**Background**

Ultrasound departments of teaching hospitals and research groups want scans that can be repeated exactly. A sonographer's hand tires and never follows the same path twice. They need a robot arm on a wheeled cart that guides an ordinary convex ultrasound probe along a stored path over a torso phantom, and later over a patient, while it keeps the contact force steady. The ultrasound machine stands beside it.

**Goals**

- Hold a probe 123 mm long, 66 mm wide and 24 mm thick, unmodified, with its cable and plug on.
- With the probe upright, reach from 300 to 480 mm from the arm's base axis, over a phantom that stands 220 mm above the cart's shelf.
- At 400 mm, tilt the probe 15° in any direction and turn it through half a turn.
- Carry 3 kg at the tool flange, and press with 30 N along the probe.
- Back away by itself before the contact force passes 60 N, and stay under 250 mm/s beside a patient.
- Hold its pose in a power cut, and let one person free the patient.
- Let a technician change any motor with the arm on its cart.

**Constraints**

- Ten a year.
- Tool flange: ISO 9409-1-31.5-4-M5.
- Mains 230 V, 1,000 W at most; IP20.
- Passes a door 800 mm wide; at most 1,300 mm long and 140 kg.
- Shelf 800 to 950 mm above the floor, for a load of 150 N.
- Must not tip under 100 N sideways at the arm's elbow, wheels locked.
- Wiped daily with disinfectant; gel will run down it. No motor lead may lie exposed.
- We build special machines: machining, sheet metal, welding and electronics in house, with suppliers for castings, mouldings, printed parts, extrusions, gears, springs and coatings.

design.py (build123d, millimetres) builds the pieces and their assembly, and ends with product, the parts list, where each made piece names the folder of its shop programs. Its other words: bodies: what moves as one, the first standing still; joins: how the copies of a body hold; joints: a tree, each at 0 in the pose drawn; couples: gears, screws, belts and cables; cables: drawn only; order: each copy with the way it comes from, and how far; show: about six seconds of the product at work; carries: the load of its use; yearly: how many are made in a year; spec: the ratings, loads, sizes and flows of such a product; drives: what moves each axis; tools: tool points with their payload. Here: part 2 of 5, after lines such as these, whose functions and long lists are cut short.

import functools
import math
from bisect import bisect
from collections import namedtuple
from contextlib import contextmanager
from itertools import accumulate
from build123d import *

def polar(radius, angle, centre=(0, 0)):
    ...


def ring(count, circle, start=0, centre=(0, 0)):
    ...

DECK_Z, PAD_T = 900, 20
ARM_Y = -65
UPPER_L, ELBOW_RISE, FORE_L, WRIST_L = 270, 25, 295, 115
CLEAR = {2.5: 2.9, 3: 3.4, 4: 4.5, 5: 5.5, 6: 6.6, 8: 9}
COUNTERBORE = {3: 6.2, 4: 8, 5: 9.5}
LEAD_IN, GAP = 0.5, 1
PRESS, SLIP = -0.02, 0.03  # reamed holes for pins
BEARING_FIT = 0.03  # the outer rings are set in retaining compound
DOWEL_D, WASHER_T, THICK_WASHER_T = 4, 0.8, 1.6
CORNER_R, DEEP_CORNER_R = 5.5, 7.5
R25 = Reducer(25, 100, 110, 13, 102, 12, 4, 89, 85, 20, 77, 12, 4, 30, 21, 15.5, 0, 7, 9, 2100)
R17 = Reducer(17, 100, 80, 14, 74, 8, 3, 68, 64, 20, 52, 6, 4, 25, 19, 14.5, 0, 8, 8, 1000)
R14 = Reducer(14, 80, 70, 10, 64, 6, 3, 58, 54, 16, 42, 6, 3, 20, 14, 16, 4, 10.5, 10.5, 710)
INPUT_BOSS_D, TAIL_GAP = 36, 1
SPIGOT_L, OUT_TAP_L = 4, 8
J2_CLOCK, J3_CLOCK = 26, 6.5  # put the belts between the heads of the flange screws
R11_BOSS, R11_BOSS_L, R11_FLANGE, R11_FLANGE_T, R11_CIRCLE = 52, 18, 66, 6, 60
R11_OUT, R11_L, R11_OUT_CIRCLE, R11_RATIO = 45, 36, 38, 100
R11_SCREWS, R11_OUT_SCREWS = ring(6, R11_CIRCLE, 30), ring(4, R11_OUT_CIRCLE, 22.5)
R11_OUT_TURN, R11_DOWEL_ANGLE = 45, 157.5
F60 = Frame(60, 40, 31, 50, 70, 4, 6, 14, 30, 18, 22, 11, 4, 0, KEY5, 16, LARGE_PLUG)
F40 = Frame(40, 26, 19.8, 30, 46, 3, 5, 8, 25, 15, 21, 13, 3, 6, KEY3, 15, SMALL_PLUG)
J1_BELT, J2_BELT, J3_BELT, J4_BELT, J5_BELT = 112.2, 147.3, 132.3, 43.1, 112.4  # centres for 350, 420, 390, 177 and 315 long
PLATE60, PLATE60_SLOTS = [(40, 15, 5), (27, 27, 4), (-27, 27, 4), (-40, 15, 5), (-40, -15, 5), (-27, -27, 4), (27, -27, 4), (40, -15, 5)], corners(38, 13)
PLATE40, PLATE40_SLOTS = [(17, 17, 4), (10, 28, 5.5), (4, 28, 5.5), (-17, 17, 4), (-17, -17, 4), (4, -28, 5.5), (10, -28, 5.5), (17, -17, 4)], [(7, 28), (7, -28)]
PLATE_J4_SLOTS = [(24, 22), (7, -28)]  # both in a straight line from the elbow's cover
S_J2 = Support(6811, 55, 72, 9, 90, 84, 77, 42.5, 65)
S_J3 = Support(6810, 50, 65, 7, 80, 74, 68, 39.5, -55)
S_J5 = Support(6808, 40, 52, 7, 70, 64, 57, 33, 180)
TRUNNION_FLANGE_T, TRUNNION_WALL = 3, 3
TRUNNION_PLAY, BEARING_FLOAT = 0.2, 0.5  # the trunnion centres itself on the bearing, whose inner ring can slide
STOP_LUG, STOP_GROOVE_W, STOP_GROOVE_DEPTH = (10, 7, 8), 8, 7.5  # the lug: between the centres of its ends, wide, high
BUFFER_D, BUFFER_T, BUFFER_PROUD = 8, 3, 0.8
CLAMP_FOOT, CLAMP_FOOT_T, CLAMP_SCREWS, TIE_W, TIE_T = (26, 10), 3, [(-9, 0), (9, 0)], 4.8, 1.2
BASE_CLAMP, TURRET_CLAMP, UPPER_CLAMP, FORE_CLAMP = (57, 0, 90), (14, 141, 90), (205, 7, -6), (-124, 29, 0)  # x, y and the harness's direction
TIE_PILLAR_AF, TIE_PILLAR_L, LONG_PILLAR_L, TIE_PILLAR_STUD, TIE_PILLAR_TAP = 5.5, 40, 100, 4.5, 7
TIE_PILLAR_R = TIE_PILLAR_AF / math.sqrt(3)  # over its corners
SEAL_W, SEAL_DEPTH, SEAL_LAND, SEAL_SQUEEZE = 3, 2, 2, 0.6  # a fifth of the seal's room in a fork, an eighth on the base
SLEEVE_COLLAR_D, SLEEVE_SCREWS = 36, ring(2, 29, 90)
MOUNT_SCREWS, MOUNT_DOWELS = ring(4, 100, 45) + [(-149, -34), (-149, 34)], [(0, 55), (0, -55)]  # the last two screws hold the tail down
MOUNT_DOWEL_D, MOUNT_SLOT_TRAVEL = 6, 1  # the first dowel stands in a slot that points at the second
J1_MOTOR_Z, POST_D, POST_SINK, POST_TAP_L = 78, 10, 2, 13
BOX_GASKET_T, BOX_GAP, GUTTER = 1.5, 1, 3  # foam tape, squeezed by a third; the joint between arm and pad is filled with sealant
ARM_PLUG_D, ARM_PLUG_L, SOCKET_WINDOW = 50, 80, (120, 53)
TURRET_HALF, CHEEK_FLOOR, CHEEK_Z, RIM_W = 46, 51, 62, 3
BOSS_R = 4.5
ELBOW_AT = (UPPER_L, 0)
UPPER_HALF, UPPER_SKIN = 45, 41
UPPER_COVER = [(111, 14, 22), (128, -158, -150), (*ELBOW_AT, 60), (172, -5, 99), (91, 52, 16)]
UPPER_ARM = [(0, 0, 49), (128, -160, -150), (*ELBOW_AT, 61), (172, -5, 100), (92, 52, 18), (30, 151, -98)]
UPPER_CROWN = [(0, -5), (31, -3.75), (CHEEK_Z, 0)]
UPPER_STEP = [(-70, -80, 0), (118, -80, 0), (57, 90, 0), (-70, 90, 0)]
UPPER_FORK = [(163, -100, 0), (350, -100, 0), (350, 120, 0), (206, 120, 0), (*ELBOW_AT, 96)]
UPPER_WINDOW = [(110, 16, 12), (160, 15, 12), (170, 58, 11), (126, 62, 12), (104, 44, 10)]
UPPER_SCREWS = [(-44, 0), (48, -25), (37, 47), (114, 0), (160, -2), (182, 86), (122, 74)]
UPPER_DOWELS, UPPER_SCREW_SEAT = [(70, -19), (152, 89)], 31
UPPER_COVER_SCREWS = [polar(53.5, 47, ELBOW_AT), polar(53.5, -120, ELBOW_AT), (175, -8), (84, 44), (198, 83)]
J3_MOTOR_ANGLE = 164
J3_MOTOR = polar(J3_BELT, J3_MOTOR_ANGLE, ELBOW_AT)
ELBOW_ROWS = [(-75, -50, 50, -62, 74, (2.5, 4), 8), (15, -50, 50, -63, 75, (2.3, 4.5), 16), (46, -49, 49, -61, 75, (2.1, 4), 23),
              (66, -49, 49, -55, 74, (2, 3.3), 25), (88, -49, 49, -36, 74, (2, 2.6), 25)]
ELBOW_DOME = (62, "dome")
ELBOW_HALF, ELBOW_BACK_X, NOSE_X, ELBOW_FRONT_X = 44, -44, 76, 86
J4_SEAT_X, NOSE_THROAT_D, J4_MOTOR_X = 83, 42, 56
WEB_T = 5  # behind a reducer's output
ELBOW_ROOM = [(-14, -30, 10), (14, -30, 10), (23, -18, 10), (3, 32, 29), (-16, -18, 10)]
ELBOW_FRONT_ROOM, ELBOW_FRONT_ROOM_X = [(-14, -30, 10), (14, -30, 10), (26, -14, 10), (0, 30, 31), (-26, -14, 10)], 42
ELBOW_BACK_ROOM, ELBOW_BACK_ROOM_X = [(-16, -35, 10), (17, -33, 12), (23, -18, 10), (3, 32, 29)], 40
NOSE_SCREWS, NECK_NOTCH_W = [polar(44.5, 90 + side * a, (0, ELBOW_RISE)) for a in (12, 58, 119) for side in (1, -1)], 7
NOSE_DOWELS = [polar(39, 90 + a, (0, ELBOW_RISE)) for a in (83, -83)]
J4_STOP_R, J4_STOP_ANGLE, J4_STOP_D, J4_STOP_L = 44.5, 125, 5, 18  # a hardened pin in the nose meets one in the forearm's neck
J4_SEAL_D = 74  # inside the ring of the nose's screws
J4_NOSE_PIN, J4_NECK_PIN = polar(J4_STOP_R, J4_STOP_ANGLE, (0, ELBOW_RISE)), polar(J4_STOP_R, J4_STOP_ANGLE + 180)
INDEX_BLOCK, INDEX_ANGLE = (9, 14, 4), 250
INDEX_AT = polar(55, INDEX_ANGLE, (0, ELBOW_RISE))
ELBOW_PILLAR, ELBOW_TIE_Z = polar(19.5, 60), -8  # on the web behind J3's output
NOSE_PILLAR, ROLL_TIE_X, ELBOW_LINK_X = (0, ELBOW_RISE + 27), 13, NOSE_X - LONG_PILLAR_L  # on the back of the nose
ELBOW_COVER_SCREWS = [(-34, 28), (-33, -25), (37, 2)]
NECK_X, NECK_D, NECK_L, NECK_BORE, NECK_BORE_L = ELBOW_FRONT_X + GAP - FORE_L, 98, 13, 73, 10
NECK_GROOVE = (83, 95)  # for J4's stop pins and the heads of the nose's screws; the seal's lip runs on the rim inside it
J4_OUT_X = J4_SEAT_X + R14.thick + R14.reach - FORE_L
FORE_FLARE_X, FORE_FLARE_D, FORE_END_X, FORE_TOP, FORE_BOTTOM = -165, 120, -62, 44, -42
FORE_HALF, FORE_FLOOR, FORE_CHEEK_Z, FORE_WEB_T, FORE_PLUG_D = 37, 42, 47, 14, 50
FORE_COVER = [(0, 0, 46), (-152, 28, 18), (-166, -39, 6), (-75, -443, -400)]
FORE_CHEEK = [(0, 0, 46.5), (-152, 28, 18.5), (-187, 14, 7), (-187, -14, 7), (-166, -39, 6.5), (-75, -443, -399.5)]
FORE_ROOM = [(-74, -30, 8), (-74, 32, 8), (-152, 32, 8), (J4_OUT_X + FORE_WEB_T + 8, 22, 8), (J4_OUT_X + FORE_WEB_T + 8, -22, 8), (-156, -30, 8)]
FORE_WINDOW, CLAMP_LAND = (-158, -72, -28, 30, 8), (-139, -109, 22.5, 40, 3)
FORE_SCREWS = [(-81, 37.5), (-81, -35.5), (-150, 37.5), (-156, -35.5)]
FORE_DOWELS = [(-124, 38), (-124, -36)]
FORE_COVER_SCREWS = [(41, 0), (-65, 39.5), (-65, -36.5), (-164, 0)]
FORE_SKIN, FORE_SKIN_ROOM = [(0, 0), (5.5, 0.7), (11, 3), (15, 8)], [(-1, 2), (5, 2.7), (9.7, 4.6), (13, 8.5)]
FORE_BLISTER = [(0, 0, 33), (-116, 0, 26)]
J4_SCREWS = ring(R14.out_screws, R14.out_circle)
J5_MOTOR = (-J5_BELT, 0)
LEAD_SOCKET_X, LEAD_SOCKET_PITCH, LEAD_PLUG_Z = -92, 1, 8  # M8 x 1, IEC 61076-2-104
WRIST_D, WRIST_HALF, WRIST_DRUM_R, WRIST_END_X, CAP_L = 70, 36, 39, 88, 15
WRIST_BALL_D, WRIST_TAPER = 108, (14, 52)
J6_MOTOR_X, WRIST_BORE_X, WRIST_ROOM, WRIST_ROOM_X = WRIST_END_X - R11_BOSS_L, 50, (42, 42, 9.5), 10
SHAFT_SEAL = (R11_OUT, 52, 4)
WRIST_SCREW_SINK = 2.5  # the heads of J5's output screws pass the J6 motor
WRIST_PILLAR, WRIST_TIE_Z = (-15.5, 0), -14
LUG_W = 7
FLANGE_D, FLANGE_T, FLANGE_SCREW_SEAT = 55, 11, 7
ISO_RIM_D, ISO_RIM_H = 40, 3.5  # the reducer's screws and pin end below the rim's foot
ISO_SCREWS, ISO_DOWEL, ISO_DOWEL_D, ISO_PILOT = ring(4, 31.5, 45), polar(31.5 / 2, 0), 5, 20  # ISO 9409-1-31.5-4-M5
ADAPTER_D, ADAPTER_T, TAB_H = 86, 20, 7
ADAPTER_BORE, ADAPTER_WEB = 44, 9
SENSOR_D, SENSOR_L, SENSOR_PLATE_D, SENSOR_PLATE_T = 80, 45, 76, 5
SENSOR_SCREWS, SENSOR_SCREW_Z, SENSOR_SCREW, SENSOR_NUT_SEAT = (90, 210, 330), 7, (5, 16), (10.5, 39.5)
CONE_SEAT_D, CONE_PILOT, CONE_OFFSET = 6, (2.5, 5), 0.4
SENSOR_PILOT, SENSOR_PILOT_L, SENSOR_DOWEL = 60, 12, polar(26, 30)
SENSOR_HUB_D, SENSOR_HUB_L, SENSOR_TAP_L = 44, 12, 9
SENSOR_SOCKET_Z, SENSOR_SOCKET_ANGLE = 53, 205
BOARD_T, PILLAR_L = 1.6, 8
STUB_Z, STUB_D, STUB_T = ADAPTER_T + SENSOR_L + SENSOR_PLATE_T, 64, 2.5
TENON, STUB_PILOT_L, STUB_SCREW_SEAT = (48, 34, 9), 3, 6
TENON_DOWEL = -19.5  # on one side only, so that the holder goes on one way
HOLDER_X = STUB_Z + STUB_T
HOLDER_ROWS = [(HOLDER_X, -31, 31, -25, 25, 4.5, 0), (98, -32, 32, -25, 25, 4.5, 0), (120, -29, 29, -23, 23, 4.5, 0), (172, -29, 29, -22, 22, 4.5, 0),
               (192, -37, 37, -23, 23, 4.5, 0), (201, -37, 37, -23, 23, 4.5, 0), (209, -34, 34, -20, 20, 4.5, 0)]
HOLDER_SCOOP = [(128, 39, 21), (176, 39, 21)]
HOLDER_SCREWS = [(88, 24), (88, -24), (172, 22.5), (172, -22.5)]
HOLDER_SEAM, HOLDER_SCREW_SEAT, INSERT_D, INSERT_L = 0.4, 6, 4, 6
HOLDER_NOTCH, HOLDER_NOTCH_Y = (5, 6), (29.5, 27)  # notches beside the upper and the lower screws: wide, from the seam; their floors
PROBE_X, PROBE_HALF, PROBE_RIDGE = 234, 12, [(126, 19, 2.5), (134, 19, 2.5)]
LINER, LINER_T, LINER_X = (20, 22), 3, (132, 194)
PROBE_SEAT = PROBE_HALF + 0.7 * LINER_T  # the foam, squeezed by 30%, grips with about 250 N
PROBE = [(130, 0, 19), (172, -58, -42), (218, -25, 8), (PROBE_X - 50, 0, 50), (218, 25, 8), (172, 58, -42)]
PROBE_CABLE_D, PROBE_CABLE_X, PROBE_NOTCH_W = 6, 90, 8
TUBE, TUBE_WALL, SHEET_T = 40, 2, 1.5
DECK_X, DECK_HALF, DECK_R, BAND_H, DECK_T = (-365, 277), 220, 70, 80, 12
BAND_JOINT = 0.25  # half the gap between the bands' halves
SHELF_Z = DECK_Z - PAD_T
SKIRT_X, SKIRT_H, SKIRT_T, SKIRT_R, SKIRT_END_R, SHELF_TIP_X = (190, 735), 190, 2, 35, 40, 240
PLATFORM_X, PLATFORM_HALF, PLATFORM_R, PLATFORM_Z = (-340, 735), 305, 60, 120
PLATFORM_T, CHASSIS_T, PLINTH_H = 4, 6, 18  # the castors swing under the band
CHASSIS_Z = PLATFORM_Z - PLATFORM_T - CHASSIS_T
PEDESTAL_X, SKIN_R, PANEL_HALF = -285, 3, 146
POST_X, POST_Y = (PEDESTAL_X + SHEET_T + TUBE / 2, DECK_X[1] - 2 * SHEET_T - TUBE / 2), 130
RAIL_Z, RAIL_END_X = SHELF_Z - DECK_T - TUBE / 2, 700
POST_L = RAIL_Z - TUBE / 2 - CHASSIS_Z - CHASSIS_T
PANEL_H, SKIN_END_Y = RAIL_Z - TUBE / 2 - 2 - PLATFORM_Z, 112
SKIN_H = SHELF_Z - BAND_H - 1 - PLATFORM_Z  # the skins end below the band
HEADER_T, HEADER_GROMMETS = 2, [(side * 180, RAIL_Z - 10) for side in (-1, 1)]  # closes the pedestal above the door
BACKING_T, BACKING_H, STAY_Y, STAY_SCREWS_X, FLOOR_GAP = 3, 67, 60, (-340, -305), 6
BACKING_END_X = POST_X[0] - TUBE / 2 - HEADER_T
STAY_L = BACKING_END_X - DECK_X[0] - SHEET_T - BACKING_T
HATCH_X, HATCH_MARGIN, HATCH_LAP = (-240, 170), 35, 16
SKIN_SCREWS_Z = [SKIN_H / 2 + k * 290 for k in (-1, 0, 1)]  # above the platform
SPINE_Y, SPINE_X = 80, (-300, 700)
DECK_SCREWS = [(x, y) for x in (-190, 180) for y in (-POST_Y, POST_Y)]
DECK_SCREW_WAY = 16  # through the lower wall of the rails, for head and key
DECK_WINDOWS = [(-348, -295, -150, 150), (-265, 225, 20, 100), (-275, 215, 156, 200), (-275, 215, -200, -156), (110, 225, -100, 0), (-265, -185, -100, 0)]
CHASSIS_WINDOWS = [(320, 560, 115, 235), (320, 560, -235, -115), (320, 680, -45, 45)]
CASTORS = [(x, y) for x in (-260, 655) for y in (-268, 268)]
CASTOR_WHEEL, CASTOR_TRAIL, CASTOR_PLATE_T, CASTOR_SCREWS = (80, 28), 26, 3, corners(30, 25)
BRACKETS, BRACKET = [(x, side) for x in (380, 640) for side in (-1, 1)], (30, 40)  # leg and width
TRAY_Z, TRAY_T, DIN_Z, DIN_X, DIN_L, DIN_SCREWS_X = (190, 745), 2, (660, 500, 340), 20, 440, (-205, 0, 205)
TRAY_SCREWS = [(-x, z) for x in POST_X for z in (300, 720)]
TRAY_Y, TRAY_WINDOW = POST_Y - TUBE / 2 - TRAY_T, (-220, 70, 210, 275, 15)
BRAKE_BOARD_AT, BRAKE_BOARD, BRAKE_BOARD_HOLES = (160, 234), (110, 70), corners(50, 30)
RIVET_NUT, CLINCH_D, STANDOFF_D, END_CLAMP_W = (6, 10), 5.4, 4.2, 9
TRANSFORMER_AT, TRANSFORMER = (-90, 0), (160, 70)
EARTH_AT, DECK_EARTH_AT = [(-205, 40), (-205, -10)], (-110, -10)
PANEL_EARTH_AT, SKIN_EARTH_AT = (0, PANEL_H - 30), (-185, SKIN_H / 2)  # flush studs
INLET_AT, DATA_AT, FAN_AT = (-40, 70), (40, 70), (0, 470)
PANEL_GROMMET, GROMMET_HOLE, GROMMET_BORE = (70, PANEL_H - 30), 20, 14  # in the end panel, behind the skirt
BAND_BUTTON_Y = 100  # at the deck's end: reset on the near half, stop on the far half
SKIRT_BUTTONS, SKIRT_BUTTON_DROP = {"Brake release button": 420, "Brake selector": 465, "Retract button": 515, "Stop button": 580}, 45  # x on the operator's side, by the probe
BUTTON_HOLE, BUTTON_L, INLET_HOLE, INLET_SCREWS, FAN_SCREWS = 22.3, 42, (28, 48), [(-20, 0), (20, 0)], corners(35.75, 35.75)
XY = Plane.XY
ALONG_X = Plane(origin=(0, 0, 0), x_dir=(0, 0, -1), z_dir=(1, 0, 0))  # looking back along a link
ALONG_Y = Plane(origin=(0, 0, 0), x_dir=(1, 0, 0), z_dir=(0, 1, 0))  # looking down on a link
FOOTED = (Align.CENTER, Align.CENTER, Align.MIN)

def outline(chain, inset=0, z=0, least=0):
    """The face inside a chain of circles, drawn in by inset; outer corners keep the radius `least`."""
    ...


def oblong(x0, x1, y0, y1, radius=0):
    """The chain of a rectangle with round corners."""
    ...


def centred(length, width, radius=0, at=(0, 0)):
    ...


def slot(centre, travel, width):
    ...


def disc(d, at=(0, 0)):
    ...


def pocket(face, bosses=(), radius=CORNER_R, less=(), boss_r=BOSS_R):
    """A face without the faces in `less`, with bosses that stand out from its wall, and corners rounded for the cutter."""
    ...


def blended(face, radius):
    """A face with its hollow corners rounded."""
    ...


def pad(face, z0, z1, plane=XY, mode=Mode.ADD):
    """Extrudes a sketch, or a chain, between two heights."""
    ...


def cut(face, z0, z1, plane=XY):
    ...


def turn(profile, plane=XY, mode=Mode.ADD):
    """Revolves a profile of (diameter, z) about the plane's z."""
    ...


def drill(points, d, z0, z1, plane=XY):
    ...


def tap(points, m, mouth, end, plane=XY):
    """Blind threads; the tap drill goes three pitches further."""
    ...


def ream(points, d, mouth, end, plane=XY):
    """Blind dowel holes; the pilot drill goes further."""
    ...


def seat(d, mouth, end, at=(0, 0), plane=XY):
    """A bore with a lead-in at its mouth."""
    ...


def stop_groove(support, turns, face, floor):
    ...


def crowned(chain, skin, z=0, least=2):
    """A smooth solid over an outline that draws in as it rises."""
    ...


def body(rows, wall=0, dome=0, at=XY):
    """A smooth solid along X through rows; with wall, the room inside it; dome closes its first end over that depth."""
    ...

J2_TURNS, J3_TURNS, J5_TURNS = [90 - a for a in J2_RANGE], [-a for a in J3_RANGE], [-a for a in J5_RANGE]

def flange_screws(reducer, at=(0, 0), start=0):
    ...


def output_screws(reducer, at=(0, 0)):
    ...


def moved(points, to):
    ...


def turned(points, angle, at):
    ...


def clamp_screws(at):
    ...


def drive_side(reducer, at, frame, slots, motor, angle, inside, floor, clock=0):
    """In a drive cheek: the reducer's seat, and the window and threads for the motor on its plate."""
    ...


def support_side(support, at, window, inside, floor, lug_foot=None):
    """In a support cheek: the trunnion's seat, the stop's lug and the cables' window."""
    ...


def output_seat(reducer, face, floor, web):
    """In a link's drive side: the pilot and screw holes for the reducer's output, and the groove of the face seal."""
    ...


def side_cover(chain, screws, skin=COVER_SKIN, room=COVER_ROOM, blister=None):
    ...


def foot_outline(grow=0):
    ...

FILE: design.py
def trunnion_blank(support):
    """z = 0 under its flange."""
    step = {S_J2: CHEEK_FLOOR - UPPER_HALF, S_J3: CHEEK_FLOOR - ELBOW_HALF, S_J5: FORE_FLOOR - WRIST_HALF}[support]
    flange, pilot, journal = support.flange, support.pilot - TRUNNION_PLAY, support.bore - 0.03
    bore, end, shoulder = support.bore - 2 * TRUNNION_WALL, -step - support.width, BEARING_FLOAT - step
    with BuildPart() as piece:
        turn([(bore + 2, end), (journal - 1, end), (journal, end + LEAD_IN), (journal, shoulder), (support.bore + 4, shoulder), (support.bore + 4, 1.5 - step), (pilot - 1, 1.5 - step),
              (pilot, 2 - step), (pilot, 0), (flange, 0), (flange, TRUNNION_FLANGE_T), (bore + 10, TRUNNION_FLANGE_T), (bore, TRUNNION_FLANGE_T - 5), (bore, end + 1)])
    return piece.part


def trunnion(support):
    with BuildPart() as piece:
        add(trunnion_blank(support))
        drill(ring(4, support.circle, 45), CLEAR[3], 0, TRUNNION_FLANGE_T)
    return piece.part


def make_shoulder_trunnion():
    return trunnion(S_J2)


def make_elbow_trunnion():
    return trunnion(S_J3)


def make_wrist_trunnion():
    return trunnion(S_J5)


# ---------------------------------------------------------------- upper arm, in two halves that meet at z = 0


def upper_half(root_floor):
    room, fork, posts = outline(UPPER_ARM, 1), outline(UPPER_FORK, -4), UPPER_SCREWS + UPPER_DOWELS
    with BuildPart() as half:
        add(crowned(UPPER_ARM, UPPER_CROWN))
        cut(UPPER_STEP, UPPER_HALF, CHEEK_Z)
        cut(UPPER_FORK, 0, UPPER_HALF)
        cut(pocket(room, posts, DEEP_CORNER_R, [fork], BOSS_R + 1), 0, root_floor)
        cut(pocket(room, posts[1:], DEEP_CORNER_R, [fork, disc(98)], BOSS_R + 1), root_floor, UPPER_SKIN)
        cut(pocket(outline(UPPER_COVER, RIM_W), UPPER_COVER_SCREWS), CHEEK_FLOOR, CHEEK_Z)
        tap(UPPER_COVER_SCREWS, 3, CHEEK_Z, CHEEK_Z - 7)
    return half.part


def make_upper_arm():
    output = CHEEK_FLOOR - R25.reach
    with BuildPart() as half:
        add(upper_half(output - WEB_T))
        output_seat(R25, UPPER_HALF, output, WEB_T)
        drill([(0, 0)], 60, output, output - WEB_T)
        drive_side(R17, ELBOW_AT, F60, PLATE60_SLOTS, J3_MOTOR, J3_MOTOR_ANGLE - 180, UPPER_SKIN, CHEEK_FLOOR, J3_CLOCK)
        tap(UPPER_SCREWS, 4, 0, 11)
        ream(UPPER_DOWELS, DOWEL_D + PRESS, 0, 6)
    return half.part


def make_upper_arm_support():
    shoulder = UPPER_HALF - S_J2.width
    with BuildPart() as half:
        add(upper_half(shoulder - 3))
        seat(S_J2.outside + BEARING_FIT, UPPER_HALF, shoulder)
        drill([(0, 0)], S_J2.outside - 4, shoulder, shoulder - 3)
        stop_groove(S_J2, J2_TURNS, UPPER_HALF, UPPER_HALF - STOP_GROOVE_DEPTH)
        support_side(S_J3, ELBOW_AT, pocket(outline(UPPER_WINDOW), UPPER_SCREWS[3:], boss_r=BOSS_R + 2), UPPER_SKIN, CHEEK_FLOOR, UPPER_HALF)
        drill(clamp_screws(UPPER_CLAMP), 3, UPPER_HALF, CHEEK_FLOOR)
        drill(UPPER_SCREWS, CLEAR[4], 0, UPPER_SCREW_SEAT)
        drill(UPPER_SCREWS, COUNTERBORE[4], UPPER_SCREW_SEAT, CHEEK_Z)
        ream(UPPER_DOWELS, DOWEL_D + SLIP, 0, 6)
        mirror(about=XY, mode=Mode.REPLACE)
    return half.part


@functools.cache
def make_upper_arm_cover():
    return side_cover(UPPER_COVER, UPPER_COVER_SCREWS)


def make_upper_arm_far_cover():
    with BuildPart() as cover:
        add(make_upper_arm_cover())
        mirror(about=XY, mode=Mode.REPLACE)
    return cover.part


# ---------------------------------------------------------------- elbow


@functools.cache
def elbow_skin(wall=0):
    return body(ELBOW_ROWS, wall, ELBOW_DOME[0], ALONG_Y)


def elbow_slice(x0, x1):
    add(elbow_skin())
    pad(oblong(x0, x1, -100, 100), -ELBOW_HALF, ELBOW_HALF, mode=Mode.INTERSECT)


def j4_posts():
    return turned(PLATE_J4_SLOTS, 90, (0, ELBOW_RISE - J4_BELT))


def make_elbow_housing():
    output = CHEEK_FLOOR - R17.reach
    with BuildPart() as housing:
        elbow_slice(ELBOW_BACK_X, NOSE_X)
        cut(ELBOW_ROOM, ELBOW_BACK_X, NOSE_X, ALONG_X)
        cut(ELBOW_FRONT_ROOM, ELBOW_FRONT_ROOM_X, NOSE_X, ALONG_X)
        cut(ELBOW_BACK_ROOM, ELBOW_BACK_X, ELBOW_BACK_ROOM_X, ALONG_X)
        output_seat(R17, ELBOW_HALF, output, WEB_T)
        drill([ELBOW_PILLAR], 3, output, output - WEB_T)
        seat(S_J3.outside + BEARING_FIT, -ELBOW_HALF, S_J3.width - ELBOW_HALF)
        drill([(0, 0)], S_J3.outside - 4, S_J3.width - ELBOW_HALF, output - WEB_T)
        stop_groove(S_J3, J3_TURNS, -ELBOW_HALF, STOP_GROOVE_DEPTH - ELBOW_HALF)
        tap(NOSE_SCREWS, 3, NOSE_X, NOSE_X - 8, ALONG_X)
        ream(NOSE_DOWELS, DOWEL_D + PRESS, NOSE_X, NOSE_X - 6, ALONG_X)
        tap(ELBOW_COVER_SCREWS, 3, ELBOW_BACK_X, ELBOW_BACK_X + 6.5, ALONG_X)
    return housing.part


def make_elbow_nose():
    axis = (0, ELBOW_RISE)
    with BuildPart() as nose:
        elbow_slice(NOSE_X, ELBOW_FRONT_X)
        seat(R14.flange, ELBOW_FRONT_X, J4_SEAT_X, axis, ALONG_X)
        drill([axis], NOSE_THROAT_D, NOSE_X, J4_SEAT_X, ALONG_X)
        drill(flange_screws(R14, axis), 3, NOSE_X, J4_SEAT_X, ALONG_X)
        drill(NOSE_SCREWS, CLEAR[3], NOSE_X, ELBOW_FRONT_X, ALONG_X)
        drill(NOSE_SCREWS, COUNTERBORE[3], ELBOW_FRONT_X - 4, ELBOW_FRONT_X, ALONG_X)
        drill(j4_posts(), 4, NOSE_X, ELBOW_FRONT_X, ALONG_X)
        ream(NOSE_DOWELS, DOWEL_D + SLIP, NOSE_X, NOSE_X + 5, ALONG_X)  # they end behind the seal's groove
        cut(disc(J4_SEAL_D + 2 * SEAL_W, axis) - disc(J4_SEAL_D, axis), ELBOW_FRONT_X - SEAL_DEPTH, ELBOW_FRONT_X, ALONG_X)
        drill([J4_NOSE_PIN], J4_STOP_D + PRESS, NOSE_X, ELBOW_FRONT_X, ALONG_X)
        drill([INDEX_AT], 3, NOSE_X, ELBOW_FRONT_X, ALONG_X)
        drill([NOSE_PILLAR], 3, NOSE_X, J4_SEAT_X, ALONG_X)
    return nose.part


def make_index_block():
    """The fixed mark beside the forearm's neck, against which J4's zero is checked."""
    length, width, thickness = INDEX_BLOCK
    with BuildPart() as block:
        pad(centred(length, width, 1), 0, thickness)
        drill([(0, 0)], CLEAR[3], 0, thickness)
    return block.part


def make_elbow_cover():
    with BuildPart() as room:
        add(elbow_skin(2.5))
        drill(ELBOW_COVER_SCREWS, 2 * BOSS_R, -80, ELBOW_BACK_X + 1, ALONG_X)
    with BuildPart() as cover:
        elbow_slice(-80, ELBOW_BACK_X)
        add(room.part, mode=Mode.SUBTRACT)
        drill(ELBOW_COVER_SCREWS, CLEAR[3], ELBOW_BACK_X, ELBOW_BACK_X - 3, ALONG_X)
        drill(ELBOW_COVER_SCREWS, COUNTERBORE[3], ELBOW_BACK_X - 3, -80, ALONG_X)
    return cover.part


def make_motor_spacer():
    length = NOSE_X - J4_MOTOR_X - F40.plate_t
    with BuildPart() as spacer:
        turn([(CLEAR[4], 0), (POST_D - 1, 0), (POST_D, LEAD_IN), (POST_D, length - LEAD_IN), (POST_D - 1, length), (CLEAR[4], length)])
    return spacer.part


# ---------------------------------------------------------------- forearm


def forearm_blank():
    relief = J4_OUT_X - R14.reach + SPIGOT_L + GAP
    with BuildPart() as blank:
        turn([(NECK_BORE, NECK_X), (NECK_D - 1, NECK_X), (NECK_D, NECK_X + LEAD_IN), (NECK_D, NECK_X + NECK_L), (FORE_FLARE_D, FORE_FLARE_X), (FORE_FLARE_D, FORE_END_X),
              (0, FORE_END_X), (0, relief), (R14.spigot + 2, relief), (R14.spigot + 2, NECK_X + NECK_BORE_L), (NECK_BORE, NECK_X + NECK_BORE_L)], ALONG_X)
        cut(disc(NECK_GROOVE[1]) - disc(NECK_GROOVE[0]), NECK_X, NECK_X + NECK_BORE_L, ALONG_X)
        seat(R14.out, relief, J4_OUT_X, plane=ALONG_X)
        drill([(0, 0)], R14.shaft + 2 * TAIL_GAP, J4_OUT_X, J4_OUT_X + R14.tail + TAIL_GAP / 2, ALONG_X)
        drill([(0, 0)], R14.bore, J4_OUT_X, J4_OUT_X + FORE_WEB_T + 2, ALONG_X)
        seat(FORE_PLUG_D, FORE_END_X, FORE_END_X - 8, plane=ALONG_X)
    return blank.part


def make_forearm_core():
    inside = J4_OUT_X + FORE_WEB_T
    with BuildPart() as core:
        add(forearm_blank())
        for y0, y1 in ((FORE_TOP, 80), (-80, FORE_BOTTOM)):
            cut(oblong(NECK_X + NECK_L, 0, y0, y1, 10), -70, 70)
        for side in (1, -1):
            cut(oblong(NECK_X + NECK_L, 0, -70, 70), side * FORE_HALF, side * 70)
            tap(FORE_SCREWS, 4, side * FORE_HALF, side * (FORE_HALF - 9))
            ream(FORE_DOWELS, DOWEL_D + PRESS, side * FORE_HALF, side * (FORE_HALF - 6))
        cut(pocket(outline(FORE_ROOM), FORE_SCREWS + FORE_DOWELS), -FORE_HALF, FORE_HALF)
        drill(J4_SCREWS, CLEAR[3], J4_OUT_X, inside, ALONG_X)
        drill(SLEEVE_SCREWS, 3, J4_OUT_X, inside, ALONG_X)
        ream([J4_NECK_PIN], J4_STOP_D + PRESS, NECK_X + NECK_BORE_L, NECK_X + GAP + J4_STOP_L + 1, ALONG_X)
        cut(oblong(NECK_X - 1, 0, -NECK_NOTCH_W / 2, NECK_NOTCH_W / 2), -FORE_FLARE_D, FORE_BOTTOM, ALONG_Y)
        drill([(LEAD_SOCKET_X, 0)], 8, FORE_TOP, FORE_TOP - 8, ALONG_Y)
    return core.part


def forearm_cheek():
    with BuildPart() as cheek:
        pad(FORE_CHEEK, FORE_HALF, FORE_CHEEK_Z)
        cut(pocket(outline(FORE_COVER, 2), FORE_COVER_SCREWS, 3.5), FORE_FLOOR, FORE_CHEEK_Z)
        tap(FORE_COVER_SCREWS, 3, FORE_CHEEK_Z, FORE_CHEEK_Z - 7)
        drill(FORE_SCREWS, CLEAR[4], FORE_HALF, FORE_FLOOR)
        drill(FORE_DOWELS, DOWEL_D + SLIP, FORE_HALF, FORE_FLOOR)
    return cheek.part


def make_forearm_drive_cheek():
    with BuildPart() as cheek:
        add(forearm_cheek())
        drive_side(R14, (0, 0), F40, PLATE40_SLOTS, J5_MOTOR, 0, FORE_HALF, FORE_FLOOR)
    return cheek.part


def make_forearm_support_cheek():
    with BuildPart() as cheek:
        add(forearm_cheek())
        support_side(S_J5, (0, 0), pocket(outline(oblong(*FORE_WINDOW)), radius=3.5, less=[outline(oblong(*CLAMP_LAND))]), FORE_HALF, FORE_FLOOR)
        drill(clamp_screws(FORE_CLAMP), 3, FORE_HALF, FORE_FLOOR)
        mirror(about=XY, mode=Mode.REPLACE)
    return cheek.part


@functools.cache
def make_forearm_cover():
    return side_cover(FORE_COVER, FORE_COVER_SCREWS, FORE_SKIN, FORE_SKIN_ROOM, FORE_BLISTER)


def make_forearm_far_cover():
    with BuildPart() as cover:
        add(make_forearm_cover())
        mirror(about=XY, mode=Mode.REPLACE)
    return cover.part


# ---------------------------------------------------------------- wrist


def wrist_blank():
    back = -WRIST_DRUM_R - 1
    with BuildPart() as blank:
        turn([(0, back), (WRIST_BALL_D, back), (WRIST_BALL_D, WRIST_TAPER[0]), (WRIST_D, WRIST_TAPER[1]), (WRIST_D, WRIST_END_X - 0.4), (WRIST_D - 0.8, WRIST_END_X), (0, WRIST_END_X)], ALONG_X)
        fillet([e for e in blank.edges().filter_by(GeomType.CIRCLE) if abs(e.arc_center.X - WRIST_TAPER[1]) < 0.01], 8)
        seat(R11_BOSS + 0.04, WRIST_END_X, WRIST_BORE_X, plane=ALONG_X)
    return blank.part

def make_wrist():
    output = FORE_FLOOR - R14.reach
    with BuildPart() as wrist:
        add(wrist_blank())
        pad([(0, 0, WRIST_DRUM_R), (200, 0, WRIST_DRUM_R)], -WRIST_HALF, WRIST_HALF, mode=Mode.INTERSECT)
        output_seat(R14, WRIST_HALF, output, WEB_T)
        drill(output_screws(R14), COUNTERBORE[3], output - WEB_T, output - WEB_T + WRIST_SCREW_SINK)
        drill([WRIST_PILLAR], 3, output, output - WEB_T)
        seat(S_J5.outside + BEARING_FIT, -WRIST_HALF, S_J5.width - WRIST_HALF)
        drill([(0, 0)], S_J5.outside - 3, S_J5.width - WRIST_HALF, output - WEB_T)
        stop_groove(S_J5, J5_TURNS, -WRIST_HALF, STOP_GROOVE_DEPTH - WRIST_HALF)
        cut(centred(*WRIST_ROOM), WRIST_ROOM_X, WRIST_BORE_X, ALONG_X)
        tap(R11_SCREWS, 3, WRIST_END_X, WRIST_END_X - 8, ALONG_X)
    return wrist.part


def lug(radius, height):
    """The zero mark of J6."""
    return outline(oblong(-LUG_W / 2, LUG_W / 2, radius - height, radius))


def make_wrist_cap():
    """Bears on the reducer's flange; its rim stays clear of the wrist."""
    _, seal_d, seal_l = SHAFT_SEAL
    with BuildPart() as cap:
        pad(blended((disc(WRIST_D) + lug(WRIST_D / 2 + 2, 4)).face(), 3.5), 0.2, CAP_L)
        seat(R11_FLANGE + 0.04, 0.2, R11_FLANGE_T)
        drill([(0, 0)], R11_OUT + 2, 0, CAP_L)
        seat(seal_d, CAP_L, CAP_L - seal_l)
        drill(R11_SCREWS, CLEAR[3], 0, CAP_L)
        drill(R11_SCREWS, COUNTERBORE[3], CAP_L - 5, CAP_L)
    return cap.part


def flange_blank():
    with BuildPart() as flange:
        turn([(0, -FLANGE_T), (FLANGE_D - 1, -FLANGE_T), (FLANGE_D, LEAD_IN - FLANGE_T), (FLANGE_D, -ISO_RIM_H - LEAD_IN), (FLANGE_D - 1, -ISO_RIM_H),
              (ISO_RIM_D, -ISO_RIM_H), (ISO_RIM_D, -LEAD_IN), (ISO_RIM_D - 1, 0), (0, 0)])
        seat(R11_OUT, -FLANGE_T, 2 - FLANGE_T)
        seat(ISO_PILOT, 0, 2 - FLANGE_T)
    return flange.part


def make_tool_flange():
    with BuildPart() as flange:
        add(flange_blank())
        drill(ISO_SCREWS, 5, 0, -FLANGE_T)
        drill([ISO_DOWEL], ISO_DOWEL_D + SLIP, 0, -FLANGE_T)
        drill([polar(R11_OUT_CIRCLE / 2, R11_DOWEL_ANGLE)], DOWEL_D + PRESS, 0, -FLANGE_T)
        drill(R11_OUT_SCREWS, CLEAR[3], 0, -FLANGE_T)
        drill(R11_OUT_SCREWS, COUNTERBORE[3], 0, -FLANGE_SCREW_SEAT)
    return flange.part


# ---------------------------------------------------------------- force sensor and probe holder


def radial(angle, radius, z):
    """Faces outward from the tool's axis."""
    return Plane(origin=(*polar(radius, angle), z), x_dir=(0, 0, 1), z_dir=(*polar(1, angle), 0))


def make_adapter():
    (pilot_d, pilot_l), spigot, top = CONE_PILOT, SENSOR_PILOT - 0.04, ADAPTER_T + SENSOR_PILOT_L - 0.5
    with BuildPart() as adapter:
        pad(disc(ADAPTER_D), 0, ADAPTER_T)
        turn([(0, 0), (ISO_PILOT - 0.03, 0), (ISO_PILOT - 0.03, LEAD_IN - 4), (ISO_PILOT - 1.03, -4), (0, -4)])
        pad(lug(ADAPTER_D / 2 - 0.5, LUG_W), -TAB_H, 0)
        turn([(0, ADAPTER_T), (spigot, ADAPTER_T), (spigot, top - LEAD_IN), (spigot - 1, top), (0, top)])
        drill([(0, 0)], ADAPTER_BORE, ADAPTER_WEB, top)
        drill(ISO_SCREWS, CLEAR[5], 0, ADAPTER_WEB)
        drill([ISO_DOWEL], ISO_DOWEL_D + PRESS, 0, ADAPTER_WEB)
        ream([SENSOR_DOWEL], DOWEL_D + PRESS, top, top - 6)
        for angle in SENSOR_SCREWS:
            turn([(0, -pilot_l), (pilot_d, -pilot_l), (pilot_d, (pilot_d - CONE_SEAT_D) / 2), (CONE_SEAT_D, 0), (0, 0)],
                 radial(angle, SENSOR_PILOT / 2, ADAPTER_T + SENSOR_SCREW_Z - CONE_OFFSET), Mode.SUBTRACT)
    return adapter.part


def sensor_socket_plane():
    """Where the lead's socket leaves the sensor, in the sensor's coordinates."""
    return radial(SENSOR_SOCKET_ANGLE, SENSOR_D / 2, SENSOR_SOCKET_Z - ADAPTER_T)


def make_force_sensor():
    """The sealed body of the six-axis sensor, with the socket and plug of its lead."""
    with BuildPart() as sensor:
        turn([(0, 0), (SENSOR_D - 1, 0), (SENSOR_D, LEAD_IN), (SENSOR_D, SENSOR_L - 1), (SENSOR_D - 2, SENSOR_L), (0, SENSOR_L)])
        seat(SENSOR_PILOT, 0, SENSOR_PILOT_L)
        drill([(0, 0)], SENSOR_HUB_D, SENSOR_L, SENSOR_L + SENSOR_PLATE_T - SENSOR_HUB_L)
        drill([SENSOR_DOWEL], DOWEL_D + SLIP, SENSOR_PILOT_L, SENSOR_PILOT_L + 6)
        for angle in SENSOR_SCREWS:
            drill([(0, 0)], SENSOR_SCREW[0], SENSOR_PILOT / 2 - 1, SENSOR_D / 2, radial(angle, 0, SENSOR_SCREW_Z))
            drill([(0, 0)], *SENSOR_NUT_SEAT, SENSOR_D / 2, radial(angle, 0, SENSOR_SCREW_Z))
        turn([(0, -1), (11, -1), (11, 2), (9.5, 2), (9.5, 7), (6, 10), (0, 10)], sensor_socket_plane())
    return sensor.part


def make_sensor_plate():
    """The sensor's measuring side; z = 0 on its face, which repeats ISO 9409-1-31.5-4-M5."""
    with BuildPart() as plate:
        turn([(0, -SENSOR_PLATE_T), (SENSOR_PLATE_D - 4, -SENSOR_PLATE_T), (SENSOR_PLATE_D - 4, 1.5 - SENSOR_PLATE_T), (SENSOR_PLATE_D, 1.5 - SENSOR_PLATE_T),
              (SENSOR_PLATE_D, -LEAD_IN), (SENSOR_PLATE_D - 1, 0), (0, 0)])
        pad(disc(SENSOR_HUB_D), -SENSOR_HUB_L, -SENSOR_PLATE_T)
        seat(ISO_PILOT, 0, -STUB_PILOT_L - 1)
        drill(ISO_SCREWS, 5, 0, -SENSOR_TAP_L)
        drill([ISO_DOWEL], ISO_DOWEL_D + SLIP, 0, -6)
    return plate.part


def make_holder_stub():
    length, width, height = TENON
    top, pilot = STUB_T + height, ISO_PILOT - 0.03
    with BuildPart() as stub:
        pad(disc(STUB_D), 0, STUB_T)
        turn([(0, 0), (pilot, 0), (pilot, LEAD_IN - STUB_PILOT_L), (pilot - 1, -STUB_PILOT_L), (0, -STUB_PILOT_L)])
        pad(centred(length, width, 3), STUB_T, top)
        drill(ISO_SCREWS, CLEAR[5], 0, top)
        drill(ISO_SCREWS, COUNTERBORE[5], STUB_SCREW_SEAT, top)
        drill([ISO_DOWEL], ISO_DOWEL_D + PRESS, 0, top)
        for side in (1, -1):
            ream([(TENON_DOWEL, STUB_T + height / 2)], DOWEL_D + PRESS, side * width / 2, side * (width / 2 - 7), Plane.XZ)
    return stub.part


@functools.cache
def holder_half():
    """The upper screws squeeze the stub's tenon across an open seam; the lower ones close on lands, which set the squeeze of the liners."""
    length, width, height = TENON
    notch_w, notch_z = HOLDER_NOTCH
    with BuildPart() as half:
        add(body(HOLDER_ROWS))
        pad(oblong(0, 300, -50, 50), HOLDER_SEAM / 2, 40, mode=Mode.INTERSECT)
        for at in HOLDER_SCREWS[2:]:
            pad(disc(8, at), 0, 1)
        cut(HOLDER_SCOOP, -50, 50, Plane.XZ)
        cut(outline(PROBE, -0.4), 0, PROBE_SEAT)
        cut(outline(PROBE_RIDGE, -0.6), 0, 3)  # the probe goes in with its orientation ridge on this side only
        cut(oblong(0, HOLDER_X + height + 0.4, -length / 2 - 0.2, length / 2 + 0.2), 0, width / 2)
        cut(oblong(HOLDER_X + height, 114, -6, 6), 0, 13)
        drill([(HOLDER_X + height / 2, TENON_DOWEL)], DOWEL_D + 0.2, 0, width / 2 + 3.6)
        for (x, _), floor in zip(HOLDER_SCREWS[::2], HOLDER_NOTCH_Y):
            for side in (1, -1):
                cut(oblong(x - notch_w / 2, x + notch_w / 2, notch_z, 30, 1), side * floor, side * 40, Plane.XZ)
    return half.part


def make_holder_front():
    with BuildPart() as half:
        add(holder_half())
        drill(HOLDER_SCREWS, CLEAR[3], 0, HOLDER_SCREW_SEAT)
        drill(HOLDER_SCREWS, COUNTERBORE[3], HOLDER_SCREW_SEAT, 30)
    return half.part


def make_holder_back():
    with BuildPart() as half:
        add(holder_half())
        drill(HOLDER_SCREWS, INSERT_D, 0, INSERT_L + 3)
        cut(slot((HOLDER_X, 0), PROBE_CABLE_X + 4 - HOLDER_X, PROBE_NOTCH_W), 0, 30)  # open at the top: the cable is laid in with its plug on
        mirror(about=XY, mode=Mode.REPLACE)
    return half.part


def make_liner():
    with BuildPart() as liner:
        pad(centred(*LINER, 5), 0, LINER_T)
    return liner.part


def make_brake_board():
    with BuildPart() as board:
        pad(centred(*BRAKE_BOARD, 3), 0, BOARD_T)
        drill(BRAKE_BOARD_HOLES, 3.2, 0, BOARD_T)
    return board.part


# ---------------------------------------------------------------- cart


def deck_chain():
    return oblong(*DECK_X, -DECK_HALF, DECK_HALF, DECK_R)


def platform_chain():
    return oblong(*PLATFORM_X, -PLATFORM_HALF, PLATFORM_HALF, PLATFORM_R)


def on_deck(points):
    return moved(points, (0, ARM_Y))


def castor_screws():
    return [(cx + x, cy + y) for cx, cy in CASTORS for x, y in CASTOR_SCREWS]


def make_chassis():
    with BuildPart() as plate:
        pad(outline(platform_chain(), SHEET_T), 0, CHASSIS_T)
        for window in CHASSIS_WINDOWS:
            cut(oblong(*window, 20), 0, CHASSIS_T)
        drill([(x, y) for x in POST_X for y in (-POST_Y, POST_Y)], 10, 0, CHASSIS_T)  # vents of the posts
        drill(castor_screws() + EARTH_AT, 6, 0, CHASSIS_T)
        drill([TRANSFORMER_AT], CLEAR[8], 0, CHASSIS_T)
    return plate.part


def tube(length):
    pad(outline(centred(TUBE, TUBE, 4)) - outline(centred(TUBE, TUBE, 4), TUBE_WALL), 0, length)


def post_height(z):
    return z - CHASSIS_Z - CHASSIS_T


def make_spine():
    with BuildPart() as spine:
        tube(SPINE_X[1] - SPINE_X[0])
    return spine.part


def make_post():
    with BuildPart() as post:
        tube(POST_L)
        drill([(0, post_height(PLATFORM_Z + z)) for z in SKIN_SCREWS_Z], RIVET_NUT[0], TUBE / 2, TUBE / 2 - TUBE_WALL, Plane.YZ)
        drill([(0, post_height(z)) for x, z in TRAY_SCREWS[:2]], RIVET_NUT[0], -TUBE / 2, TUBE / 2, Plane.XZ)
    return post.part


def rail_start():
    return POST_X[0] - TUBE / 2


def make_rail():
    holes = [(0, x - rail_start()) for x, y in DECK_SCREWS[::2]]
    with BuildPart() as rail:
        tube(RAIL_END_X - rail_start())
        drill(holes, CLEAR[8], -TUBE / 2, TUBE_WALL - TUBE / 2, Plane.XZ)
        drill(holes, DECK_SCREW_WAY, TUBE / 2, TUBE / 2 - TUBE_WALL, Plane.XZ)
    return rail.part


def make_cross_tube():
    with BuildPart() as cross:
        tube(2 * POST_Y - TUBE)
        drill([(0, POST_Y - TUBE / 2)], 6, TUBE / 2, TUBE / 2 - TUBE_WALL, Plane.XZ)  # vent
    return cross.part


def make_header():
    """Stands across the ends of the rails, from the tops of the skins and the door up to the deck plate."""
    with BuildPart() as header:
        pad(oblong(SHEET_T - DECK_HALF, DECK_HALF - SHEET_T, SHELF_Z - BAND_H, SHELF_Z - DECK_T - 0.5, 1), 0, HEADER_T)
        cut(oblong(-PANEL_HALF - 1, PANEL_HALF + 1, 0, PLATFORM_Z + PANEL_H + 1, 1), 0, HEADER_T)
        drill(HEADER_GROMMETS, GROMMET_HOLE, 0, HEADER_T)
    return header.part


def behind_band():
    return [(DECK_X[0] - 10, -300), (BACKING_END_X, -300), (BACKING_END_X, 300), (DECK_X[0] - 10, 300)]


def floor_screws():
    return [(x, side * STAY_Y) for side in (-1, 1) for x in STAY_SCREWS_X]


def make_band_backing():
    with BuildPart() as hoop:
        strip([(x, y, r - SHEET_T) for x, y, r in deck_chain()], BACKING_T, BACKING_H, behind_band())
        drill([(side * BAND_BUTTON_Y, BAND_H / 2) for side in (-1, 1)], BUTTON_HOLE, DECK_X[0], DECK_X[0] + SHEET_T + BACKING_T, Plane.YZ)
    return hoop.part


def make_band_stay():
    with BuildPart() as stay:
        tube(STAY_L)
        drill([(0, x - BACKING_END_X + STAY_L) for x in STAY_SCREWS_X], RIVET_NUT[0], TUBE / 2, TUBE / 2 - TUBE_WALL, Plane.XZ)
    return stay.part


def make_band_floor():
    with BuildPart() as floor:
        pad((outline(deck_chain(), SHEET_T + BACKING_T + FLOOR_GAP) & Face(Wire.make_polygon(moved(behind_band(), (-2, 0))))).face(), 0, SHEET_T)
        drill(floor_screws(), 5, 0, SHEET_T)
    return floor.part


def make_deck_plate():
    with BuildPart() as plate:
        pad(outline(deck_chain(), SHEET_T), 0, DECK_T)
        for window in DECK_WINDOWS:
            cut(oblong(*window, 15), 0, DECK_T)
        cut(centred(*SOCKET_WINDOW, 3, (0, ARM_Y)), 0, DECK_T)
        drill(on_deck(MOUNT_SCREWS), CLEAR[8], 0, DECK_T)
        drill(on_deck(MOUNT_DOWELS), MOUNT_DOWEL_D + PRESS, 0, DECK_T)
        drill(DECK_SCREWS, 8, 0, DECK_T)
        drill([DECK_EARTH_AT], 6, 0, DECK_T)
    return plate.part


def make_deck_pad():
    with BuildPart() as top:
        pad(deck_chain(), 0, PAD_T)
        fillet(top.edges().group_by(Axis.Z)[-1], 2)
        cut(Pos(0, ARM_Y) * foot_outline(GUTTER), 0, PAD_T)
    return top.part


def strip(chain, thickness, height, keep):
    """Sheet that stands along an outline, as far as it lies inside the polygon `keep`."""
    pad(((outline(chain) - outline(chain, thickness)) & Face(Wire.make_polygon(keep))).faces().sort_by(SortBy.AREA)[-1], 0, height)


def make_deck_band():
    beside_rail = -POST_Y - TUBE / 2 - 1
    with BuildPart() as band:
        strip(deck_chain(), SHEET_T, BAND_H, [(-500, -300), (400, -300), (400, beside_rail), (0, beside_rail), (0, -BAND_JOINT), (-500, -BAND_JOINT)])
        drill([(-BAND_BUTTON_Y, BAND_H / 2)], BUTTON_HOLE, DECK_X[0], DECK_X[0] + SHEET_T, Plane.YZ)
    return band.part


def make_plinth_band():
    with BuildPart() as band:
        strip(platform_chain(), SHEET_T, PLINTH_H, [(-500, -400), (800, -400), (800, -BAND_JOINT), (-500, -BAND_JOINT)])
    return band.part


def make_platform_cover():
    """Slides in round the posts from the shelf's end."""
    reach = POST_Y + TUBE / 2 + 2
    with BuildPart() as cover:
        pad(outline(platform_chain(), SHEET_T), 0, PLATFORM_T)
        cut(oblong(-400, POST_X[1] + TUBE / 2 + 1, -reach, reach, 2), 0, PLATFORM_T)
    return cover.part


def make_pedestal_skin():
    half, corner = DECK_HALF - SHEET_T, SKIN_R + SHEET_T
    chain = [(x, y, r - SHEET_T) for x, y, r in deck_chain()[:2]] + [(PEDESTAL_X + corner, side * (half - corner), corner) for side in (1, -1)]
    with BuildPart() as skin:
        strip(chain, SHEET_T, SKIN_H, [(-400, -300), (400, -300), (400, -SKIN_END_Y), (-400, -SKIN_END_Y)])
        drill([(-POST_Y, z) for z in SKIN_SCREWS_Z], 5, -400, 400, Plane.YZ)
        drill([SKIN_EARTH_AT], 4, -400, 0, Plane.YZ)
    return skin.part


def hatch(grow=0):
    return oblong(HATCH_X[0] - grow, HATCH_X[1] + grow, HATCH_MARGIN - grow, SKIN_H - HATCH_MARGIN + grow, 10)


def hatch_screws():
    (x0, x1), lap = HATCH_X, HATCH_LAP / 2
    return [(x, z) for x in (x0 - lap, x1 + lap) for z in SKIN_SCREWS_Z] + [((x0 + x1) / 2, z) for z in (HATCH_MARGIN - lap, SKIN_H - HATCH_MARGIN + lap)]


def make_far_skin():
    """The near skin's shape, which is turned over, with the hatch."""
    with BuildPart() as skin:
        add(make_pedestal_skin())
        cut(hatch(), DECK_HALF - 2 * SHEET_T, DECK_HALF, Plane.XZ)
        drill(hatch_screws(), CLINCH_D, DECK_HALF - 2 * SHEET_T, DECK_HALF, Plane.XZ)
    return skin.part


def hatch_earth():
    return (HATCH_X[0] + 30, SKIN_H - HATCH_MARGIN - 30)


def make_hatch_cover():
    with BuildPart() as cover:
        pad(hatch(HATCH_LAP), 0, SHEET_T)
        drill(hatch_screws(), 5, 0, SHEET_T)
        drill([hatch_earth()], 4, 0, SHEET_T)
    return cover.part


def panel_screws():
    return [(x, z) for x in (-POST_Y, POST_Y) for z in SKIN_SCREWS_Z]


def panel_blank():
    with BuildPart() as panel:
        pad(oblong(-PANEL_HALF, PANEL_HALF, 0, PANEL_H, 3), 0, SHEET_T)
        drill(panel_screws(), 5, 0, SHEET_T)
        drill([PANEL_EARTH_AT], 4, 0, SHEET_T)
    return panel.part


def make_end_panel():
    with BuildPart() as panel:
        add(panel_blank())
        drill([PANEL_GROMMET], GROMMET_HOLE, 0, SHEET_T)
    return panel.part


def make_service_door():
    with BuildPart() as door:
        add(panel_blank())
        drill([DATA_AT], BUTTON_HOLE, 0, SHEET_T)
        cut(centred(*INLET_HOLE, 1, INLET_AT), 0, SHEET_T)
        drill(moved(INLET_SCREWS, INLET_AT), CLEAR[3], 0, SHEET_T)
        drill(moved(FAN_SCREWS, FAN_AT), CLEAR[4], 0, SHEET_T)
        for k in range(-4, 5):
            cut(slot((FAN_AT[0], FAN_AT[1] + 8 * k), round(math.sqrt(36**2 - (8 * k) ** 2)), 5), 0, SHEET_T)  # fan grille
        for k in range(22):
            cut(slot((0, 160 + 10 * k), 70, 5), 0, SHEET_T)  # air inlet
    return door.part


def shelf_chain(grow=0):
    return oblong(0, SKIRT_X[1] - SKIRT_T + grow, -DECK_HALF - grow, DECK_HALF + grow, SKIRT_R + grow)


def bracket_screws():
    return [(x, side * (DECK_HALF - BRACKET[0] + 8)) for x, side in BRACKETS]


def make_shelf_board():
    with BuildPart() as board:
        pad(shelf_chain(), 0, DECK_T)
        cut(outline(deck_chain(), -0.5), 0, DECK_T)
        cut(oblong(-10, SHELF_TIP_X, -300, 300), 0, DECK_T)
        drill(bracket_screws(), 2.7, 0, 9)
    return board.part


def make_skirt():
    with BuildPart() as skirt:
        strip(shelf_chain(SKIRT_T), SKIRT_T, SKIRT_H, [(SKIRT_X[0], -300), (800, -300), (800, 300), (SKIRT_X[0], 300)])
        fillet(skirt.edges().filter_by(Axis.Y).group_by(Axis.X)[0], SKIRT_END_R)
        drill([(x, SKIRT_H - SKIRT_BUTTON_DROP) for x in SKIRT_BUTTONS.values()], BUTTON_HOLE, -DECK_HALF, -DECK_HALF - SKIRT_T, Plane.XZ)
    return skirt.part


def make_skirt_bracket():
    leg, width = BRACKET
    with BuildPart() as bracket:
        strip(oblong(0, 100, 0, 100, 2 * SKIRT_T), SKIRT_T, width, [(-1, -1), (leg, -1), (leg, leg), (-1, leg)])
        drill([(leg - 8, width / 2)], CLEAR[4], 0, -SKIRT_T, Plane.XZ)
    return bracket.part


def din_screws():
    return [(DIN_X + x, z) for z in DIN_Z for x in DIN_SCREWS_X]


def make_tray():
    with BuildPart() as tray:
        pad(oblong(-POST_X[1] - 12, 12 - POST_X[0], *TRAY_Z, 5), 0, TRAY_T)
        cut(oblong(*TRAY_WINDOW), 0, TRAY_T)
        drill(TRAY_SCREWS, 5, 0, TRAY_T)
        drill(din_screws(), CLINCH_D, 0, TRAY_T)
        drill(moved(BRAKE_BOARD_HOLES, BRAKE_BOARD_AT), STANDOFF_D, 0, TRAY_T)
        for upper, lower in zip(DIN_Z, DIN_Z[1:]):  # the air passes between the rows
            for x in (-150, 0, 150):
                cut(slot((DIN_X + x, (upper + lower) / 2), 45, 36), 0, TRAY_T)
    return tray.part


# ---------------------------------------------------------------- standard parts


def socket_key(across, top, depth):
    cut(Face(Wire.make_polygon(ring(6, across / math.cos(math.pi / 6)))), top, top - depth)


@functools.cache
def make_cap_screw(m, length):
    head, key = {3: (5.5, 2.5), 4: (7, 3), 5: (8.5, 4), 6: (10, 5), 8: (13, 6)}[m]
    with BuildPart() as screw:
        turn([(0, -length), (0.78 * m, -length), (m, 0.12 * m - length), (m, 0), (head, 0), (head, 0.9 * m), (0.9 * head, m), (0, m)])
        socket_key(key, m, 0.55 * m)
    return screw.part


@functools.cache
def make_button_screw(m, length):
    (head, key), high = {4: (7.6, 2.5), 6: (10.5, 4)}[m], 0.55 * m
    with BuildPart() as screw:
        turn([(0, -length), (0.78 * m, -length), (m, 0.12 * m - length), (m, 0), (head, 0), (head, 0.15 * high), (0.9 * head, 0.4 * high), (0.7 * head, 0.77 * high),
              (0.48 * head, high), (0, high)])
        socket_key(key, high, 0.6 * high)
    return screw.part


@functools.cache
def make_tapping_screw(d, length):
    with BuildPart() as screw:
        turn([(0, -length), (0.2 * d, -length), (d, 0.8 * d - length), (d, 0), (1.9 * d, 0), (1.9 * d, 0.48 * d), (1.24 * d, 0.83 * d), (0, 0.83 * d)])
        for size in ((d, 0.2 * d), (0.2 * d, d)):
            cut(centred(*size), 0.83 * d, 0.35 * d)
    return screw.part


def make_cone_screw(m, length):
    """z = 0 on the apex of its 90 degree point, which is blunt."""
    blunt = m / 8
    with BuildPart() as screw:
        turn([(0, blunt), (2 * blunt, blunt), (m, m / 2), (m, blunt + length), (0, blunt + length)])
        socket_key(m / 2, blunt + length, 3)
    return screw.part


def key_outline(key, at=0):
    return slot((at, 0), (key.length - key.width) / 2, key.width)


def make_key(key):
    with BuildPart() as piece:
        pad(key_outline(key), 0, key.width)
    return piece.part


@functools.cache
def make_set_screw(m, length):
    with BuildPart() as screw:
        turn([(0, -length), (0.78 * m, -length), (m, 0.12 * m - length), (m, 0), (0, 0)])
        socket_key(m / 2, 0, 0.39 * length)
    return screw.part


@functools.cache
def make_dowel(d, length):
    with BuildPart() as pin:
        Cylinder(d / 2, length, align=FOOTED)
        chamfer(pin.edges().filter_by(GeomType.CIRCLE), d / 10)
    return pin.part


@functools.cache
def make_ring(bore, outside, width):
    with BuildPart() as piece:
        pad(disc(outside) - disc(bore), 0, width)
    return piece.part


@functools.cache
def make_nut(m, across, height):
    with BuildPart() as nut:
        pad(Face(Wire.make_polygon(ring(6, across / math.cos(math.pi / 6)))), 0, height)
        drill([(0, 0)], m, 0, height)
    return nut.part


def make_lock_nut():
    with BuildPart() as nut:
        add(make_nut(8, 13, 6.8))
        turn([(8, 6.8), (12.2, 6.8), (10.4, 9.2), (8, 9.2)])
    return nut.part


def make_clinch_nut():
    with BuildPart() as nut:
        turn([(4, -0.9), (CLINCH_D, -0.9), (CLINCH_D, 0), (7.9, 0), (7.9, 2), (4, 2)])
    return nut.part


def make_insert():
    with BuildPart() as insert:
        pad(disc(INSERT_D) - disc(3), -INSERT_L, 0)
    return insert.part


def make_stud():
    with BuildPart() as stud:
        turn([(0, 0), (4, 0), (4, 9.5), (3.1, 10), (0, 10)])
    return stud.part


def make_spacer(length, stud):
    with BuildPart() as spacer:
        pad(Face(Wire.make_polygon(ring(6, 8))), 0, length)
        pad(disc(4), -stud, 0)
        drill([(0, 0)], 3, length, length - 5.5)
    return spacer.part


def make_tie_pillar(length):
    with BuildPart() as pillar:
        pad(Face(Wire.make_polygon(ring(6, 2 * TIE_PILLAR_R))), 0, length)
        pad(disc(3), -TIE_PILLAR_STUD, 0)
        drill([(0, 0)], 3, length, length - TIE_PILLAR_TAP)
    return pillar.part


def make_bearing_inner(s):
    land = s.bore + (s.outside - s.bore) / 3
    with BuildPart() as inner:
        turn([(s.bore, 0), (land, 0), (land, s.width / 4), (land + 2, s.width / 2), (land, 3 * s.width / 4), (land, s.width), (s.bore, s.width)])
    return inner.part


def make_bearing_outer(s):
    land = s.bore + (s.outside - s.bore) / 3 + 0.1
    with BuildPart() as outer:
        turn([(land, 0.3), (s.outside - 5, 0.3), (s.outside - 5, 0), (s.outside, 0), (s.outside, s.width), (s.outside - 5, s.width), (s.outside - 5, s.width - 0.3),
              (land, s.width - 0.3), (land, 3 * s.width / 4), (land + 2, s.width / 2), (land, s.width / 4)])
    return outer.part


def make_face_seal(bore, gap=GAP):
    """Drawn free: the lip reaches into the face on which it runs."""
    lip = gap + SEAL_SQUEEZE
    with BuildPart() as seal:
        turn([(bore, -SEAL_DEPTH), (bore + 2 * SEAL_W, -SEAL_DEPTH), (bore + 2 * SEAL_W, 0), (bore + 3, 0), (bore + 2.4, lip), (bore + 1.2, lip), (bore + 0.6, 0), (bore, 0)])
    return seal.part


def make_buffer():
    with BuildPart() as buffer:
        pad(disc(BUFFER_D), 0, BUFFER_T)
    return buffer.part


def make_shaft_seal():
    bore, outside, width = SHAFT_SEAL
    with BuildPart() as seal:
        turn([(bore - 0.8, 1), (bore + 2, 0), (outside + 0.2, 0), (outside + 0.2, width), (bore + 1.5, width), (bore + 1.5, 2.5), (bore - 0.8, 1.8)])
    return seal.part


def make_cable_clamp(clamp):
    """A saddle with its tie; the harness runs along x."""
    with BuildPart() as piece:
        pad(centred(*CLAMP_FOOT, 2), 0, CLAMP_FOOT_T)
        pad(centred(8, 7), CLAMP_FOOT_T, clamp.rise)
        pad(disc(clamp.bore + 2 * TIE_T, (0, clamp.rise)), -TIE_W / 2, TIE_W / 2, Plane.YZ)
        drill([(0, clamp.rise)], clamp.bore, -4, 4, Plane.YZ)
        drill(CLAMP_SCREWS, CLEAR[3], 0, CLAMP_FOOT_T)
    return piece.part
